Subject: Stowage bracket for jack and lug wrench

Hello,

We supply a builder of small off-road vehicles. Their jack and lug wrench lie loose, rattle and scrape the paint. We need a bracket for the inner fender that holds both firmly, supplied with the wrench. Volume is 50,000 sets a year.

The fender is flat, with four M8 threads on a 153 × 83 mm pattern. Closed, with the wrench in, the set may cover 380 × 200 mm; there is another 200 mm free all round for opening it. It may weigh 1.3 kg without the jack.

Two jacks are in use, both 3 kg and 240 mm long. One is 60 mm round, the other 50 × 50 mm; castings vary by a millimetre. Each has a flat foot 6 mm thick, level with its underside, and a plain body 150 to 210 mm from the foot's edge. Road shocks reach 5 g, and we want a factor of two against the jack sliding.

Drivers open and close it with bare hands. The holding force must be there for weak fingers too, and strong ones mustn't bend it out of use. No part may get lost at the roadside. The wrench must stay put when the jack is out, and must not touch the fender.

The wrench fits 19 mm wheel nuts tightened to 100 N m and prises off hub caps. The wrench standard asks for 350 N m on the socket and at least 30 HRC.

Expect mud, road salt and -30 to 80 °C.

The complete set should cost us no more than 8 euros. We are a mid-sized vehicle hardware maker. Between our own works and regular suppliers we have casting, welding, machining, forging, plastics and rubber, presses, wire work, heat treatment, plating and painting, and the usual fastener stockists.

Regards,
Purchasing

## Design

**What the clamp has to do**

1. **Loads.** A 3 kg jack at 5 g pushes with 3 × 9.81 × 5 ≈ 150 N, so the grip must reach 300 N. I assume a friction of 0.2 at both the seat and the clamp. The clamp must then press the jack down with 300 / (2 × 0.2) = 750 N.

2. **Side by side.** Stacked under one clamp, the wrench would come loose whenever the jack is taken out. The 200 mm width leaves room for both on the plate, so the wrench gets its own seat beside the jack. Its socket leg folds across beyond the plate's end, which keeps the set about 335 mm long.

3. **A screw clamp.** A rubber strap would need about 375 N in each leg, more than a hand can stretch. An over-centre latch closes to one length, but the clamp's end sits about 20 mm higher on the largest jack than on an empty bracket. I choose a hinged steel strap with a forked end, a swing bolt and a wing nut. The nut only has to clear the fork's tips, so everything stays on the bracket.

**How hard fingers can pull**

4. **M8 thread.** Fingers put 1 to 2 N m on a wing nut. With a torque factor of 0.2 and about 0.6 N m of drag from a nylon locking ring, 1.4 N m gives (1.4 − 0.6) / (0.2 × 0.008) = 500 N. This is the rated pull. At 2 N m it is 875 N. An M6 thread would be strong enough, but with the same drag it would pull about 1170 N and fold the hinge ear (point 7).

5. **Force on the jack.** The bolt acts 147 mm from the hinge and the jack 79.5 mm from it: 500 × 147 / 79.5 ≈ 920 N. That holds 2 × 0.2 × 920 ≈ 370 N.

**One sheet for the plate**

6. **Gauge.** The plate is 2.5 mm S355 in a cold-forming grade. At 4 mm the 194 × 106 mm field alone gains 0.24 kg and takes the set past 1.3 kg. The cost aim rules out welded hinges, so the sheet itself is curled round two 5 mm spring pins.

7. **Ears.** The hinge is pulled up with about 920 − 500 = 420 N, 26.5 mm beyond the plate's edge. The section there is 36.5 mm wide: 420 × 26.5 × 6 / (36.5 × 2.5²) ≈ 290 MPa. Plain mild steel would yield; S355 does not. The bolt's ear sees 500 × 15 × 6 / (32 × 2.5²) ≈ 225 MPa.

8. **Jack seat.** A band raised 5 mm carries the jack. Its end turns back as a hook whose 19 mm lip flares by 8°. The throat narrows from 5 + 19 × sin 8° ≈ 7.6 mm to 5 mm, so the 6 mm foot wedges in it. A flare of 5° would give a mouth of only 6.7 mm, too tight for a foot cast a millimetre too thick. The strap crosses about 185 mm from the foot's edge, on the plain body.

**A strap that centres two jacks**

9. **Arch.** Two straight flanks, at about 41° and 46° to the fender on the round jack, bear on either jack and centre it to within a millimetre or so. The crown stays clear of the round jack.

10. **Rib.** The bolt pulls about 49 mm outside the nearer contact: 500 × 49 ≈ 25 N m. A flat 23 × 2.5 mm strip has a modulus of 24 mm³ and would see about 1000 MPa. A rib 7.5 mm deep raises the modulus to an estimated 128 mm³, which gives about 190 MPa.

11. **Fork.** The slot is 10 mm wide for the M8 bolt and about 20 mm deep. Turned-up tips keep a slack nut from sliding off.

**A quiet wrench**

12. **Three holds.** The blade passes through a slot in the end tab, and the taper behind it stops the wrench from going further; the other way, friction holds it. The shank lies between the strap's knuckle and an EPDM sleeve on a side tab, which it squeezes by about 0.5 mm. The strap's cranked neck presses it further down and into the rubber.

13. **Off the paint.** The slot's top edge lies along the blade with 0.2 mm of play and holds the wrench rolled by 6.5°. The socket then stands about 5 mm off the fender.

14. **Strength.** A hand 50 mm from the tip is about 223 mm from the nut's axis, so 100 N m takes 450 N, a push with body weight. In the 12.7 mm shank, 100 N m gives 100,000 / 201 ≈ 500 MPa in bending. Hardened 42CrMo4 carries that; a 10 mm shank would see about 1000 MPa.

**Making it at 50,000 a year**

- **Base plate:** progressive die, tumbled and painted. It needs one thickness throughout, inside bend radii of at least 2.5 mm and rounded notches.
- **Strap:** a progressive die cuts the outline and curls the knuckle; a form tool presses arch and rib. The rib has sloping walls and round ends so that it draws clear. Tumbled and painted.
- **Swing bolt:** 23MnB4 wire, headed, drilled, thread rolled, quenched and tempered, zinc plated.
- **Sleeve:** cut from an extruded oval tube.
- **Lug wrench:** forged in the plane of its bend, socket drilled and broached, quenched and tempered to about 45 HRC, painted.
- **Bought:** two slotted spring pins 5 × 32, and an M8 wing nut with nylon ring and captive washer.

**Putting it together**

1. Finish all steel parts separately.
2. Set the strap's knuckle in the hinge ear and drive in the first pin.
3. Set the bolt's eye in the other ear and drive in the second pin.
4. Run the wing nut with its washer well onto the thread. Then squeeze the bolt's last 2 mm between two jaws until they spread to 8.5 mm.
5. Stretch the sleeve over the side tab.
6. Lower the wrench behind the sleeve and slide its tip into the end tab.

**Check against the brief**

- **Fixing:** met; 10 mm holes on 153 × 83 mm.
- **Space:** met; about 335 × 172 mm closed, and the open strap reaches about 140 mm further.
- **Mass:** met as drawn, at 1.15 kg; to be weighed again with the linings, the thicker wrench and the stronger ears and neck.
- **Both jacks:** met for seat and hook, open for the nut. On the largest, the nut clears the fork's tips while fully on its thread, but once the bolt's end is spread, by only 33 − 32.5 = 0.5 mm. Tolerances can use that up, so the longer bolt must allow for them. A foot cast a full millimetre too thick, at 7 mm, still enters the hook's 7.6 mm mouth.
- **Factor of two for weak and strong fingers:** missed at the weak end. At 1 N m the bolt pulls 250 N and the grip is about 185 N, still above the 150 N shock. The factor of two starts near 1.3 N m. This is the price of the locking ring. Under the clamp, band and strap need rubber linings with a friction of at least 300 / (2 × 460) ≈ 0.33, to be tested wet and muddy, and with the drag of a new locking ring; they lift the fork, so the bolt must grow. How the strap's lining is backed has still to be worked out, as the rib leaves it only two flat edges about 2 mm wide.
- **Strong fingers:** to be tested. At 875 N the hinge ear yields at its skin, and the strap's neck and bolt ear do too. The hinge ear should keep a set of about 0.15 mm. But it then sees 290 × 875 / 500 ≈ 510 MPa and folds at about 1.5 × 355 ≈ 530 MPa, so a worn locking ring with less drag could let fingers fold it. Both ears and the neck must be made stronger before the test. Pliers would bend ear and strap visibly over a jack. With no jack, the fork lands solidly on the curls.
- **Nothing lost:** met. From a plain bolt the nut could be unscrewed completely; the end spread to 8.5 mm stops its 8 mm thread. The washer can still back off to 45 − 2 − 8 − 2 = 33 mm from the bolt's pivot, and from 32.5 mm it clears the fork's tips on the largest jack.
- **Wrench with the jack out:** to be tested. The neck still presses it, but only friction keeps it from sliding back out of the slot. If it slides at 5 g, it needs a catch.
- **Wrench off the fender:** to be tested. About 1 mm is left after the slot's play, and less if the wrench works back out of the slot. The tolerances of forging and end tab have still to be added up; if they exceed what is left, the slot must roll the wrench further.
- **Wheel nuts:** met for fit, with 19.3 mm across flats, and for 100 N m.
- **Hub caps:** to be tested; the tip is 2.5 mm thick at its end.
- **Socket at 350 N m, and hardness:** torque missed, hardness to be tested; 45 HRC is specified against 30. The 12.7 mm leg behind the socket would see 350,000 / 402 ≈ 870 MPa in torsion, so its skin would probably yield. The shear yield at 45 HRC is about 750 MPa. The shank would see 350,000 / 201 ≈ 1740 MPa in bending, against a yield of about 1300 MPa. Leg, bend and shank must all be thicker, within the 1.3 kg, and the hinge higher, so that its knuckle doesn't wedge the shank upward. At 14.5 mm the shank would see 350,000 / 299 ≈ 1170 MPa, and the set would gain about 0.1 kg. But the side tab's bend would then begin inside the plate's edge, so tab, hinge and strap have to be laid out anew.
- **Mud, salt and temperature:** to be tested, with mud on thread and hinges.
- **8 euros:** not costed; the changed set must be, before release. Curled hinges, die work, an extruded sleeve and stock hardware serve it.

The model that follows doesn't yet have the linings with their longer bolt, the thicker wrench with its higher hinge or the stronger ears and neck. Each answers a need of yours, so all three hold up its release. The bolt is drawn before its end is spread.

design.py (build123d, millimetres) builds the pieces and their assembly, and ends with product, the parts list, where each made piece names the folder of its shop programs. Its other words: bodies: what moves as one, the first standing still; joins: how the copies of a body hold; joints: a tree, each at 0 in the pose drawn; after: joints that move first; holds_by: the pair that keeps a setting, or hand, or load; stops: copies that meet at the end of a range; followers: pushed along until they touch; order: each copy with the way it comes from, and how far; show: about six seconds of the product at work; comes_out: pulls right out; pushed: stays until it is moved on; bends: pressed aside as the other moves; carries: the load of its use; yearly: how many are made in a year; spec: the ratings, loads, sizes and flows of such a product; turn: leaves its place by turning.

FILE: design.py
from math import asin, atan2, cos, degrees, hypot, radians, sin, sqrt, tan

from build123d import *


# Sheet of plate and strap
T, BEND_R = 2.5, 2.5
OUTER_R = BEND_R + T
CORNER_R, NOTCH_R = 1.25, 2

# Pivots: spring pins ISO 8752 5 x 32, driven into the plate's tight curls; strap and bolt turn on them
PIN_D, PIN_WALL, PIN_SLOT, PIN_CHAMFER, PIN_PLAY = 5, 1, 0.6, 1, 0.4
TIGHT_R, LOOSE_R = PIN_D / 2, (PIN_D + PIN_PLAY) / 2
CURL = 295

# Base plate
PLATE_L, PLATE_W = 194, 106
HOLE_D, HOLE_X, HOLE_Y = 10, 153, 83  # clearance for M8 or 5/16 in fender bolts
BAND_W, BAND_H, BAND_SLOPE = 50.5, 5, 50
STUB_W, STUB_L = 36, 0.5  # where the plate is parted from the strip
HOOK_X, HOOK_W, HOOK_L = -121.5, 50, 24
HOOK_FLARE = 8  # its throat narrows from 7.6 to 5 mm, so that the jack's foot wedges in it
ARM_X, ARM_W = -61.5, 28
END_X, END_H, LIP_ANGLE = -114, 17, 55
WINDOW_W, WINDOW_L = 13, 7.5  # for the wrench's tip; it runs through the tab's bend
WINDOW_PLAY = 0.2  # its top edge lies along the blade, and keeps the socket from rolling onto the fender
TAB_X, TAB_W, TAB_TOP = 36, 23, 24
CLAMP_X, EAR_W, SHOULDER_Y = HOLE_X / 2, 32, 60.5
HINGE_Y, HINGE_GAP = 79.5, 13
HINGE_Z, HINGE_KICK = 9, 45  # the ear lifts the hinge above the shank's axis, so that it can't wedge the wrench upward
PIVOT_Y, PIVOT_Z, EYE_GAP = -68, 17, 4.5
HINGE_NOTCH, EYE_NOTCH = 7.5, 8  # depth of the gaps behind the pins

# Strap
STRAP_W, NECK_W, NECK_L = 23, 12, 6
NECK_CRANK = 32  # the neck leaves the knuckle on the wrench's side; shut, it presses the shank down and into the sleeve
FORK_SLOT, SLOT_CLEAR = 10, 4.5  # width, and from the bolt's axis to the slot's end
ARCH_R = 15
RIB_H, RIB_CROWN, RIB_SLOPE = 7.5, 2, 60
RIB_START, RIB_END = 10.5, 1  # centres of its round ends, past the neck's crank and past the last bend of the arch
STRAP_TILT = 24  # in the form tool, so that both ends of the rib draw clear; it shaves shoulders and slot at this slant

# Swing bolt, M8 x 1.25, and a self-locking wing nut with a captive washer
THREAD_D, PITCH = 8, 1.25
THREAD_L = 37  # it runs on close to the eye, so that the nut can clamp the fork on the curls
BOLT_D, BOLT_L, BOLT_CHAMFER = 7.1, 45, 0.8
EYE_D, EYE_T = 13, 3.6
EYE_FLAT = 6.5  # the flats end in a square shoulder
BOLT_DROOP = 15.5
WASHER_D, WASHER_T, WASHER_AT = 15, 2, 32.5
SKIRT_D, SKIRT_BORE, SKIRT_FLARE, SKIRT_PLAY = 10, 8.6, 1.5, 0.2  # the nut's skirt is flared inside the washer
NUT_BOSS, NUT_NOSE, NUT_H = 13.5, 11, 8  # the nylon ring lies in the nose
WING_SPAN, WING_GAP, WING_T = 33.5, 17, 3
WING_TIP, WING_TOP = 10.5, 15.5

# Sleeve, 50 Shore A, drawn free: stretched over the side tab, it presses the wrench against the strap's knuckle
SLEEVE_L, SLEEVE_WALL, SLEEVE_H = 26.5, 2.5, TAB_TOP - OUTER_R
SLEEVE_W = T + 2 * SLEEVE_WALL
SQUEEZE = 0.5  # with the strap open; shut on the jack, the strap adds 0.3 to 0.4

# Lug wrench
SHANK_D, SHANK_L, LEG_L, WRENCH_BEND, WRENCH_R = 12.7, 285, 117.5, 72, 36
TIP_W, BLADE_L, TAPER_L = 10.5, 14, 8
TIP_T, BLADE_T = 2.5, 4.4
SOCKET_D, SOCKET_L, CONE_L, SOCKET_BLEND, RIM_R = 30.5, 18, 12, 8, 2
MOUTH_DRAFT = 5  # the mouth stays as forged
HEX_AF, HEX_DEPTH, LEAD_IN_D = 19.3, 15, 23  # for 19 mm (3/4 in) wheel nuts
PILOT_D, PILOT_DEPTH, DRILL_POINT = 19.5, 18, 118
TAPER_RISE = (SHANK_D - BLADE_T) / 2 + 0.5
WRENCH_ROLL = 6.5  # stowed, its socket stands 5 mm off the fender
TIP_X, WRENCH_Z = END_X + T - BLADE_L - WINDOW_PLAY * TAPER_L / TAPER_RISE, T + SHANK_D / 2
WRENCH_Y = HINGE_Y - sqrt((SHANK_D / 2 + LOOSE_R + T) ** 2 - (WRENCH_Z - HINGE_Z) ** 2)
TAB_Y = WRENCH_Y - SHANK_D / 2 + SQUEEZE - SLEEVE_W / 2


def ramp(height, slope):
    """The straight between the two bends of a step."""
    return (height - (BEND_R + OUTER_R) * (1 - cos(radians(slope)))) / sin(radians(slope))


# Bent sections, leg by leg: (straight, then a bend upward in degrees, its inside radius)
HINGE_RAMP = (HINGE_Z - OUTER_R) / sin(radians(HINGE_KICK))
BAND = [(BAND_W / 2, -BAND_SLOPE, BEND_R), (ramp(BAND_H, BAND_SLOPE), BAND_SLOPE, BEND_R)]
HOOK = [(0, 180 - HOOK_FLARE, BEND_R), (HOOK_L - OUTER_R, 0, 0)]
END_TAB = [(0, 90, BEND_R), (END_H - OUTER_R, LIP_ANGLE, BEND_R), (1.1 * T, 0, 0)]
SIDE_TAB = [(0, 90, BEND_R), (TAB_TOP - OUTER_R, 0, 0)]
HINGE_EAR = [(0, HINGE_KICK, BEND_R), (HINGE_RAMP, CURL, TIGHT_R)]
BOLT_EAR = [(0, 90, BEND_R), (PIVOT_Z - OUTER_R, -CURL, TIGHT_R)]
NECK = [(0, NECK_CRANK, BEND_R), (NECK_L, -CURL, LOOSE_R)]  # from the arch back to the knuckle
ARCH = [(76, 20, ARCH_R), (9, 67, ARCH_R), (33.5, -42, ARCH_R)]  # its flanks centre a jack 60 mm round, or 50 wide and 50 high, on the band
FORK = [(28.5, -30, 1.5 * T), (3, 0, 0)]  # about level when shut on the jack; the turned tips keep a slack nut on it
RIB = [(RIB_CROWN / 2, RIB_SLOPE, BEND_R), (ramp(RIB_H, RIB_SLOPE), -RIB_SLOPE, BEND_R)]

# The plate's edges, and the lines at which its hook, tabs and ears begin to bend
RIGHT, BACK = PLATE_L / 2, PLATE_W / 2
EAR_LEFT, EAR_RIGHT = CLAMP_X - EAR_W / 2, CLAMP_X + EAR_W / 2
TAB_LEFT, TAB_RIGHT = TAB_X - TAB_W / 2, TAB_X + TAB_W / 2
HOOK_ROOT, END_ROOT = HOOK_X + OUTER_R, END_X + OUTER_R
TAB_ROOT, EAR_ROOT = TAB_Y - BEND_R - T / 2, PIVOT_Y + TIGHT_R + OUTER_R
HINGE_ROOT = HINGE_Y - HINGE_RAMP * cos(radians(HINGE_KICK))
TIP = Location((TIP_X, WRENCH_Y, WRENCH_Z), (-WRENCH_ROLL, 0, 0))
WINDOW_TOP = Plane(TIP).offset(BLADE_T / 2 + WINDOW_PLAY)

UPRIGHT = (Align.CENTER, Align.CENTER, Align.MIN)


def middle_line(legs, start=(0, T / 2)):
    """The middle line of a bent section that sets off along +X."""
    at, way = Vector(start), Vector(1, 0)
    with BuildLine(mode=Mode.PRIVATE) as line:
        for straight, angle, radius in legs:
            if straight:
                at = Line(at, at + way * straight) @ 1
            if angle:
                arc = JernArc(at, way, radius + T / 2, angle)
                at, way = arc @ 1, arc % 1
    return line.wire()


def bent(legs, width, root, heading, rounded=False):
    """A bent strip whose underside sets off level from root, toward heading."""
    line = middle_line(legs)
    with BuildPart(mode=Mode.PRIVATE) as strip:
        with BuildSketch(Plane.XZ):
            trace(line.edges(), line_width=T)
        extrude(amount=width / 2, both=True)
        if rounded:
            free_end = strip.faces().sort_by_distance((Plane.XZ * line) @ 1)[0]
            fillet(free_end.edges().sort_by(SortBy.LENGTH)[:2], CORNER_R)
    return Location(root, (0, 0, heading)) * strip.part


def make_base_plate():
    with BuildPart() as plate:
        # raised band and flanges, cut to the outline
        for heading in (90, -90):
            add(bent(BAND + [(HINGE_Y, 0, 0)], 2 * PLATE_L, (0, 0, BAND_H), heading))
        with BuildSketch() as plan:
            Rectangle(PLATE_L, PLATE_W)
            for x0, x1, y0, y1 in [
                (HOOK_ROOT, 0, -HOOK_W / 2, HOOK_W / 2),
                (END_ROOT, ARM_X, BACK, BACK + ARM_W),
                (TAB_LEFT, TAB_RIGHT, 0, TAB_ROOT),
                (EAR_LEFT, EAR_RIGHT, EAR_ROOT, HINGE_ROOT),
                (CLAMP_X, RIGHT, 0, SHOULDER_Y),
                (0, RIGHT + STUB_L, -STUB_W / 2, STUB_W / 2),
            ]:
                with Locations((x0, y0)):
                    Rectangle(x1 - x0, y1 - y0, align=Align.MIN)
            corners = [(-RIGHT, -BACK), (RIGHT, -BACK), (RIGHT, SHOULDER_Y), (ARM_X, BACK + ARM_W), (TAB_LEFT, BACK), (TAB_RIGHT, BACK)]
            notches = [(x, BACK) for x in (-RIGHT, ARM_X, EAR_LEFT)] + [
                (EAR_LEFT, -BACK), (EAR_RIGHT, -BACK), (EAR_RIGHT, SHOULDER_Y), (-RIGHT, HOOK_W / 2), (-RIGHT, -HOOK_W / 2)]
            for points, radius in ((corners, CORNER_R), (notches, NOTCH_R)):
                fillet([plan.vertices().sort_by_distance(p)[0] for p in points], radius)
            with GridLocations(HOLE_X, HOLE_Y, 2, 2):
                Circle(HOLE_D / 2, mode=Mode.SUBTRACT)
        extrude(amount=BAND_H + T, mode=Mode.INTERSECT)
        # hook for the jack, tabs for the wrench, ears for strap and bolt
        add(bent(HOOK, HOOK_W, (HOOK_ROOT, 0, BAND_H), 180, rounded=True))
        add(bent(END_TAB, ARM_W, (END_ROOT, BACK + ARM_W / 2, 0), 180, rounded=True))
        add(bent(SIDE_TAB, TAB_W, (TAB_X, TAB_ROOT, 0), 90, rounded=True))
        add(bent(HINGE_EAR, EAR_W, (CLAMP_X, HINGE_ROOT, 0), 90))
        add(bent(BOLT_EAR, EAR_W, (CLAMP_X, EAR_ROOT, 0), -90))
        # window for the wrench's tip
        with BuildPart(mode=Mode.SUBTRACT) as window:
            with Locations((END_X, WRENCH_Y)):
                Box(2 * WINDOW_L, WINDOW_W, 2 * END_H)
            split(bisect_by=WINDOW_TOP, keep=Keep.BOTTOM)
            fillet(window.edges(), CORNER_R)
        # gap for the strap's knuckle
        with BuildSketch():
            with Locations((CLAMP_X, HINGE_Y)):
                RectangleRounded(HINGE_GAP, 2 * HINGE_NOTCH, CORNER_R)
        extrude(amount=2 * HINGE_Z, mode=Mode.SUBTRACT)
        # gap for the bolt's eye
        with BuildSketch(Plane.XZ.offset(-PIVOT_Y)):
            with Locations((CLAMP_X, PIVOT_Z)):
                RectangleRounded(EYE_GAP, 2 * EYE_NOTCH, CORNER_R)
        extrude(amount=TIGHT_R + 2 * T, both=True, mode=Mode.SUBTRACT)
    return plate.part


# The strap's own frame: its pin along Y, its first leg along X, the inside of its arch toward +Z.
crank_end = (middle_line([(NECK_L, NECK_CRANK, BEND_R)], (0, LOOSE_R + T / 2)) @ 1).rotate(Axis.Z, -NECK_CRANK)
STRAP_ROOT = Vector(crank_end.X, 0, crank_end.Y - T / 2)
RIB_W = 2 * (middle_line(RIB) @ 1).X
STRAP_OPEN = -degrees(atan2(HINGE_Z + STRAP_ROOT.Z - RIB_H, STRAP_ROOT.X + RIB_START))  # thrown back, it lies on its rib
FORK_ANGLE = sum(angle for _, angle, _ in ARCH)
fork_root = middle_line(ARCH, crank_end) @ 1
FORK_PLANE = Plane(Location((fork_root.X, 0, fork_root.Y), (0, -FORK_ANGLE, 0)))

# With no jack in the bracket the fork lands on the bolt ear's curls, and the bolt stands square to it.
span_y, span_z = PIVOT_Y - HINGE_Y, PIVOT_Z - HINGE_Z
hinge_from_fork = FORK_PLANE.to_local_coords(Vector())
offset_angle = asin((TIGHT_R + 1.5 * T - hinge_from_fork.Z) / hypot(span_y, span_z))
STRAP_SHUT = degrees(atan2(span_z, span_y) - offset_angle) - FORK_ANGLE
SLOT_END = hinge_from_fork.X + hypot(span_y, span_z) * cos(offset_angle) - SLOT_CLEAR


def ribbed_arch(width, rounded=False):
    """Arch and fork, with the rib pressed outward along the middle."""
    (first, angle, radius), *others = ARCH
    path = Plane.XZ * middle_line([(first - RIB_START, angle, radius), *others, (RIB_END, 0, 0)], crank_end + (RIB_START, 0))
    start, end = (Plane(path @ k, x_dir=(0, 1, 0), z_dir=path % k) for k in (0, 1))
    with BuildSketch(mode=Mode.PRIVATE) as half_rib:
        trace(middle_line(RIB, (0, -RIB_H)).edges(), line_width=T)
    with BuildPart(mode=Mode.PRIVATE) as arch:
        add(bent(ARCH + FORK, width, STRAP_ROOT, 0, rounded))
        # the flat metal gives way to the rib
        with BuildSketch(start):
            Rectangle(RIB_W, 2 * T)
        sweep(path=path, mode=Mode.SUBTRACT)
        with Locations(start, end):
            Cylinder(RIB_W / 2, T, rotation=(90, 0, 0), mode=Mode.SUBTRACT)
        # the rib and its round ends
        with BuildSketch(start):
            add(half_rib.sketch)
            mirror(about=Plane.YZ)
        sweep(path=path)
        revolve((start * half_rib.sketch).faces(), Axis(start.origin, start.y_dir), 180)
        revolve((end * half_rib.sketch).faces(), Axis(end.origin, -end.y_dir), 180)
    return arch.part


def make_strap():
    shoulder = Plane(Location((crank_end.X, 0, crank_end.Y), (0, -STRAP_TILT, 0)))
    with BuildPart() as strap:
        add(ribbed_arch(STRAP_W, rounded=True))
        # neck and knuckle
        add(bent(NECK, STRAP_W, STRAP_ROOT, 180))
        with BuildSketch(shoulder):
            with Locations((0, (NECK_W + STRAP_W) / 2), (0, -(NECK_W + STRAP_W) / 2)):
                RectangleRounded(STRAP_W, STRAP_W, NOTCH_R, align=(Align.MAX, Align.CENTER))
        extrude(amount=NECK_W, both=True, mode=Mode.SUBTRACT)
        # open slot for the bolt
        with BuildSketch(FORK_PLANE.offset(T / 2)):
            with Locations((SLOT_END, 0)):
                SlotOverall(FORK[0][0], FORK_SLOT, align=(Align.MIN, Align.CENTER))
        extrude(amount=FORK_SLOT, dir=shoulder.z_dir, both=True, mode=Mode.SUBTRACT)
    return strap.part


def make_pin():
    with BuildPart() as pin:
        Cylinder(PIN_D / 2, EAR_W)
        chamfer(pin.edges().filter_by(GeomType.CIRCLE), PIN_CHAMFER, PIN_WALL / 2, reference=pin.faces().filter_by(GeomType.CYLINDER)[0])
        Hole(PIN_D / 2 - PIN_WALL)
        with Locations((PIN_D / 2, 0)):
            Box(PIN_D, PIN_SLOT, EAR_W, mode=Mode.SUBTRACT)
    return pin.part


def make_swing_bolt():
    with BuildPart() as bolt:
        Sphere(EYE_D / 2)
        Cylinder(BOLT_D / 2, BOLT_L, align=UPRIGHT)
        # thread
        with BuildSketch(Plane.XY.offset(BOLT_L)):
            Circle(THREAD_D / 2)
        extrude(amount=-THREAD_L)
        chamfer(bolt.edges().sort_by(Axis.Z)[-1], BOLT_CHAMFER)
        # flat eye
        with GridLocations(EYE_T + EYE_D, 0, 2, 1):
            Box(EYE_D, EYE_D, 2 * EYE_FLAT, mode=Mode.SUBTRACT)
        with Locations(Plane.YZ):
            Hole(LOOSE_R)
    return bolt.part


def make_washer():
    bore = SKIRT_D + SKIRT_PLAY
    with BuildPart() as washer:
        Cylinder(WASHER_D / 2, WASHER_T, align=UPRIGHT)
        Cone((bore + SKIRT_FLARE) / 2, bore / 2, WASHER_T, align=UPRIGHT, mode=Mode.SUBTRACT)
    return washer.part


def make_wing_nut():
    root, tip, top = (NUT_NOSE / 2, NUT_H / 10), (WING_SPAN / 2, WING_TIP), (WING_GAP / 2, WING_TOP)
    skirt_h = WASHER_T - SKIRT_PLAY
    with BuildPart() as nut:
        # wings
        with BuildSketch(Plane.XZ) as wing:
            with BuildLine():
                RadiusArc(root, tip, -WING_SPAN / 2)
                RadiusArc(tip, top, -WING_SPAN / 2)
                Polyline(top, (THREAD_D / 3, root[1]), root)
            make_face()
            fillet(wing.vertices().sort_by(Axis.Y)[-2:], WING_T / 2)
        extrude(amount=WING_T / 2, both=True)
        fillet(nut.edges().group_by(Axis.Y)[0] + nut.edges().group_by(Axis.Y)[-1], WING_T / 4)
        mirror(about=Plane.YZ)
        # boss and skirt
        with BuildSketch(Plane.YZ):
            Polygon((0, 0), (SKIRT_BORE / 2, 0), (SKIRT_BORE / 2, -skirt_h), ((SKIRT_D + SKIRT_FLARE - SKIRT_PLAY) / 2, -skirt_h),
                    (SKIRT_D / 2, 0), (NUT_BOSS / 2, 0), (NUT_NOSE / 2, NUT_H), (0, NUT_H), align=None)
        revolve(axis=Axis.Z)
        Hole(THREAD_D / 2, WING_TOP)
    return nut.part


def make_sleeve():
    with BuildPart() as sleeve:
        with BuildSketch():
            SlotOverall(SLEEVE_L, SLEEVE_W)
            offset(amount=-SLEEVE_WALL, mode=Mode.SUBTRACT)
        extrude(amount=SLEEVE_H)
    return sleeve.part


# The wrench's own frame: the socket's mouth at the origin, its leg along X, its bend in the XY plane.
WRENCH_TIP = Location((LEG_L, 0), WRENCH_BEND) * Location((SHANK_L, 0), 180)


def wrench_forging():
    neck, blade = SOCKET_L + 2 * CONE_L, BLADE_L + TAPER_L
    across_tip = Plane(WRENCH_TIP * Plane.YZ.location)
    with BuildPart(mode=Mode.PRIVATE) as forging:
        # shank
        with BuildLine() as path:
            FilletPolyline((neck, 0), (LEG_L, 0), across_tip.offset(blade).origin, radius=WRENCH_R)
        with BuildSketch(Plane.YZ.offset(neck)):
            Circle(SHANK_D / 2)
        sweep(path=path.wire())
        # socket
        with BuildSketch() as socket:
            rim, shoulder, throat = (0, SOCKET_D / 2), (SOCKET_L, SOCKET_D / 2), (SOCKET_L + CONE_L, SHANK_D / 2)
            Polygon((0, 0), (neck, 0), (neck, SHANK_D / 2), throat, shoulder, rim, align=None)
            for point, radius in ((rim, RIM_R), (shoulder, SOCKET_BLEND), (throat, SOCKET_BLEND)):
                fillet(socket.vertices().sort_by_distance(point)[0], radius)
        revolve(axis=Axis.X)
        for side in (-1, 1):
            split(bisect_by=Plane.YZ.rotated((0, side * MOUTH_DRAFT, 0)))
        # pry tip, flattened from both sides
        with BuildSketch(across_tip):
            Circle(TIP_W / 2)
        with BuildSketch(across_tip.offset(blade)):
            Circle(SHANK_D / 2)
        loft()
        with BuildSketch(Plane(WRENCH_TIP * Plane.XZ.location)):
            Polygon((0, TIP_T / 2), (BLADE_L, BLADE_T / 2), (blade, BLADE_T / 2 + TAPER_RISE), (0, SHANK_D), align=None)
            mirror(about=Plane.XZ)
        extrude(amount=SHANK_D, both=True, mode=Mode.SUBTRACT)
    return forging.part


def make_lug_wrench():
    point = PILOT_DEPTH + PILOT_D / 2 / tan(radians(DRILL_POINT / 2))
    with BuildPart() as wrench:
        add(wrench_forging())
        # pilot hole with its lead-in, and the hexagon
        with BuildSketch():
            Polygon((0, 0), (point, 0), (PILOT_DEPTH, PILOT_D / 2), ((LEAD_IN_D - PILOT_D) / 2, PILOT_D / 2), (0, LEAD_IN_D / 2), align=None)
        revolve(axis=Axis.X, mode=Mode.SUBTRACT)
        with BuildSketch(Plane.YZ):
            RegularPolygon(HEX_AF / 2, 6, major_radius=False)
        extrude(amount=HEX_DEPTH, mode=Mode.SUBTRACT)
    return wrench.part


HINGE, PIVOT, WINDOW = (CLAMP_X, HINGE_Y, HINGE_Z), (CLAMP_X, PIVOT_Y, PIVOT_Z), (END_X + T, WRENCH_Y, WRENCH_Z)
BOLT = Location(PIVOT, (90 + BOLT_DROOP, 0, 0))
ALONG_BOLT = Plane(BOLT).z_dir

if __name__ == "__main__":
    pin = make_pin()
    assembly = Compound(children=[
        Location() * make_base_plate(),  # Base plate-1
        Location(HINGE, (STRAP_OPEN, 0, 90)) * make_strap(),  # Strap-1
        *[Location(at, (0, 90, 0)) * pin for at in (HINGE, PIVOT)],  # Pin
        BOLT * make_swing_bolt(),  # Swing bolt-1
        BOLT * Pos(Z=WASHER_AT) * make_washer(),  # Washer-1
        BOLT * Pos(Z=WASHER_AT + WASHER_T) * make_wing_nut(),  # Wing nut-1
        Location((TAB_X, TAB_Y, OUTER_R)) * make_sleeve(),  # Sleeve-1
        TIP * WRENCH_TIP.inverse() * make_lug_wrench(),  # Lug wrench-1
    ])

STRAP_SWING = STRAP_SHUT - STRAP_OPEN
BOLT_UP = BOLT_DROOP + 270 - STRAP_SHUT - FORK_ANGLE
BOLT_HOME = BOLT_UP + degrees(atan2(SLOT_CLEAR, TIGHT_R + T) - asin(BOLT_D / 2 / hypot(SLOT_CLEAR, TIGHT_R + T)))
NUT_TIGHT = 360 * (WASHER_AT - TIGHT_R - 2 * T) / PITCH
NUT_OFF = -360 * (BOLT_L - WASHER_AT) / PITCH
WRENCH_SWAY = 0.3  # degrees about its tip, into the sleeve
WING_NUT = "wing nut M8, nylon insert, with captive washer, span 33, steel"

product = {
    "name": "Jack and lug wrench bracket",
    "yearly": 50000,

    "pieces": {
        # plate and strap are of the cold-forming grade S355MC
        "Base plate": {"folder": "base_plate", "material": "structural steel S355", "finish": "#3e3930 paint"},
        "Strap": {"folder": "strap", "material": "structural steel S355", "finish": "#3e3930 paint"},
        "Pin": {"bought": "slotted spring pin ISO 8752 5 x 32, heavy duty, 17.54 kN, zinc flake", "material": "spring steel", "finish": "zinc steel", "grams": 3},
        "Swing bolt": {"folder": "swing_bolt", "material": "bolt steel 23MnB4", "finish": "#5e4e38 zinc steel",
                       "threads": [{"male": True, "d": THREAD_D, "pitch": PITCH, "from": [0, 0, BOLT_L - THREAD_L], "to": [0, 0, BOLT_L]}]},
        "Washer": {"bought": WING_NUT, "material": "mild steel", "finish": "#66604f zinc steel", "grams": 1.3},
        "Wing nut": {"bought": WING_NUT, "material": "mild steel", "finish": "blackened steel", "grams": 8,
                     "threads": [{"male": False, "d": THREAD_D, "pitch": PITCH, "from": [0, 0, 0], "to": [0, 0, NUT_H]}]},
        "Sleeve": {"folder": "sleeve", "material": "rubber EPDM", "finish": "black rubber"},
        "Lug wrench": {"folder": "lug_wrench", "material": "alloy steel 42CrMo4", "finish": "#3e3930 paint"},
    },
    "bodies": {
        "plate": ["Base plate-1", "Pin-1", "Pin-2", "Sleeve-1"],
        "strap": ["Strap-1"],
        "bolt": ["Swing bolt-1"],
        "nut": ["Wing nut-1", "Washer-1"],  # the washer travels with the nut but turns freely on its skirt
        "wrench": ["Lug wrench-1"],
    },
    "joins": [
        ["Pin-1", "Base plate-1", "press"],
        ["Pin-2", "Base plate-1", "press"],
        ["Sleeve-1", "Base plate-1", "press"],  # stretched on
    ],

    "joints": [
        {"name": "strap", "type": "hinge", "on": "plate", "moves": "strap", "at": HINGE, "axis": [1, 0, 0],
         "range": [0, STRAP_SWING], "holds_by": ["Washer-1", "Strap-1"]},
        # swung by hand, and then held in the fork by the nut's clamp
        {"name": "bolt", "type": "hinge", "on": "plate", "moves": "bolt", "at": PIVOT, "axis": [-1, 0, 0],
         "range": [0, BOLT_HOME], "after": {"strap": STRAP_SWING}, "holds_by": "hand"},
        # the bolt is drawn before its end is spread, so here the nut still comes off
        {"name": "nut", "type": "screw", "on": "bolt", "moves": "nut", "at": PIVOT, "axis": -ALONG_BOLT, "pitch": PITCH,
         "range": [NUT_OFF, NUT_TIGHT], "after": {"strap": STRAP_SWING, "bolt": BOLT_UP}, "comes_out": True},
        # drawn only until its tip leaves the end tab, and then lifted out
        {"name": "wrench", "type": "turn-slide", "on": "plate", "moves": "wrench", "at": WINDOW, "axis": [1, 0, 0], "about": [0, 0, -1],
         "range": {"slide": [0, EAR_RIGHT - TIP_X], "turn": [0, WRENCH_SWAY]}, "comes_out": True, "holds_by": ["Sleeve-1", "Lug wrench-1"]},
    ],
    # the sleeve keeps the shank against the strap, whose neck pushes it back into the rubber
    "followers": [{"joint": "wrench.turn", "between": ["Lug wrench-1", "Strap-1"], "pushed": True}],
    "bends": [["Sleeve-1", "Lug wrench-1"]],
    "stops": [
        # of the empty bracket; in use the strap comes down on the jack, which belongs to the vehicle
        {"joint": "strap", "at": STRAP_SWING, "between": ["Strap-1", "Base plate-1"]},
        {"joint": "bolt", "at": BOLT_HOME, "between": ["Swing bolt-1", "Strap-1"]},
        {"joint": "nut", "at": NUT_TIGHT, "between": ["Washer-1", "Strap-1"]},
        {"joint": "wrench.slide", "at": 0, "between": ["Lug wrench-1", "Base plate-1"]},
    ],
    "order": [
        {"put": ["Base plate-1"]},
        {"put": ["Strap-1"], "from": [0, 0, 1], "travel": 30},
        {"put": ["Pin-1"], "from": [1, 0, 0], "travel": 40},
        {"put": ["Swing bolt-1"], "from": [0, -1, 0], "travel": 30},
        {"put": ["Pin-2"], "from": [1, 0, 0], "travel": 40},
        {"put": ["Wing nut-1", "Washer-1"], "from": ALONG_BOLT, "travel": 20},
        {"put": ["Sleeve-1"], "from": [0, 0, 1], "travel": 25},
        {"put": ["Lug wrench-1"], "path": [[25, 0, 0], [0, 0, 40]]},
    ],
    "show": [
        {"move": {"wrench.slide": 25}, "seconds": 0.6},
        {"move": {"wrench.slide": 0}, "seconds": 0.6},
        {"move": {"strap": STRAP_SWING}, "seconds": 1.4},
        {"move": {"bolt": BOLT_UP}, "seconds": 1},
        {"move": {"nut": NUT_TIGHT}, "seconds": 2.6},
    ],
    "carries": [{"on": ["Base plate-1"], "newtons": 150}],  # a 3 kg jack at 5 g
    "spec": {"grams": 1150, "mates": [["Base plate-1", f"holes {HOLE_X}"], ["Base plate-1", f"holes {HOLE_Y}"]],
             "loads": [{"joint": "nut", "newton_metres": 2},  # full finger force, borne with the fork on the curls
                       # the clamp's rated pull over a jack
                       *[{"on": pin, "newtons": 500, "way": [0, 0, 1]} for pin in ("Pin-1", "Pin-2")]]},
}
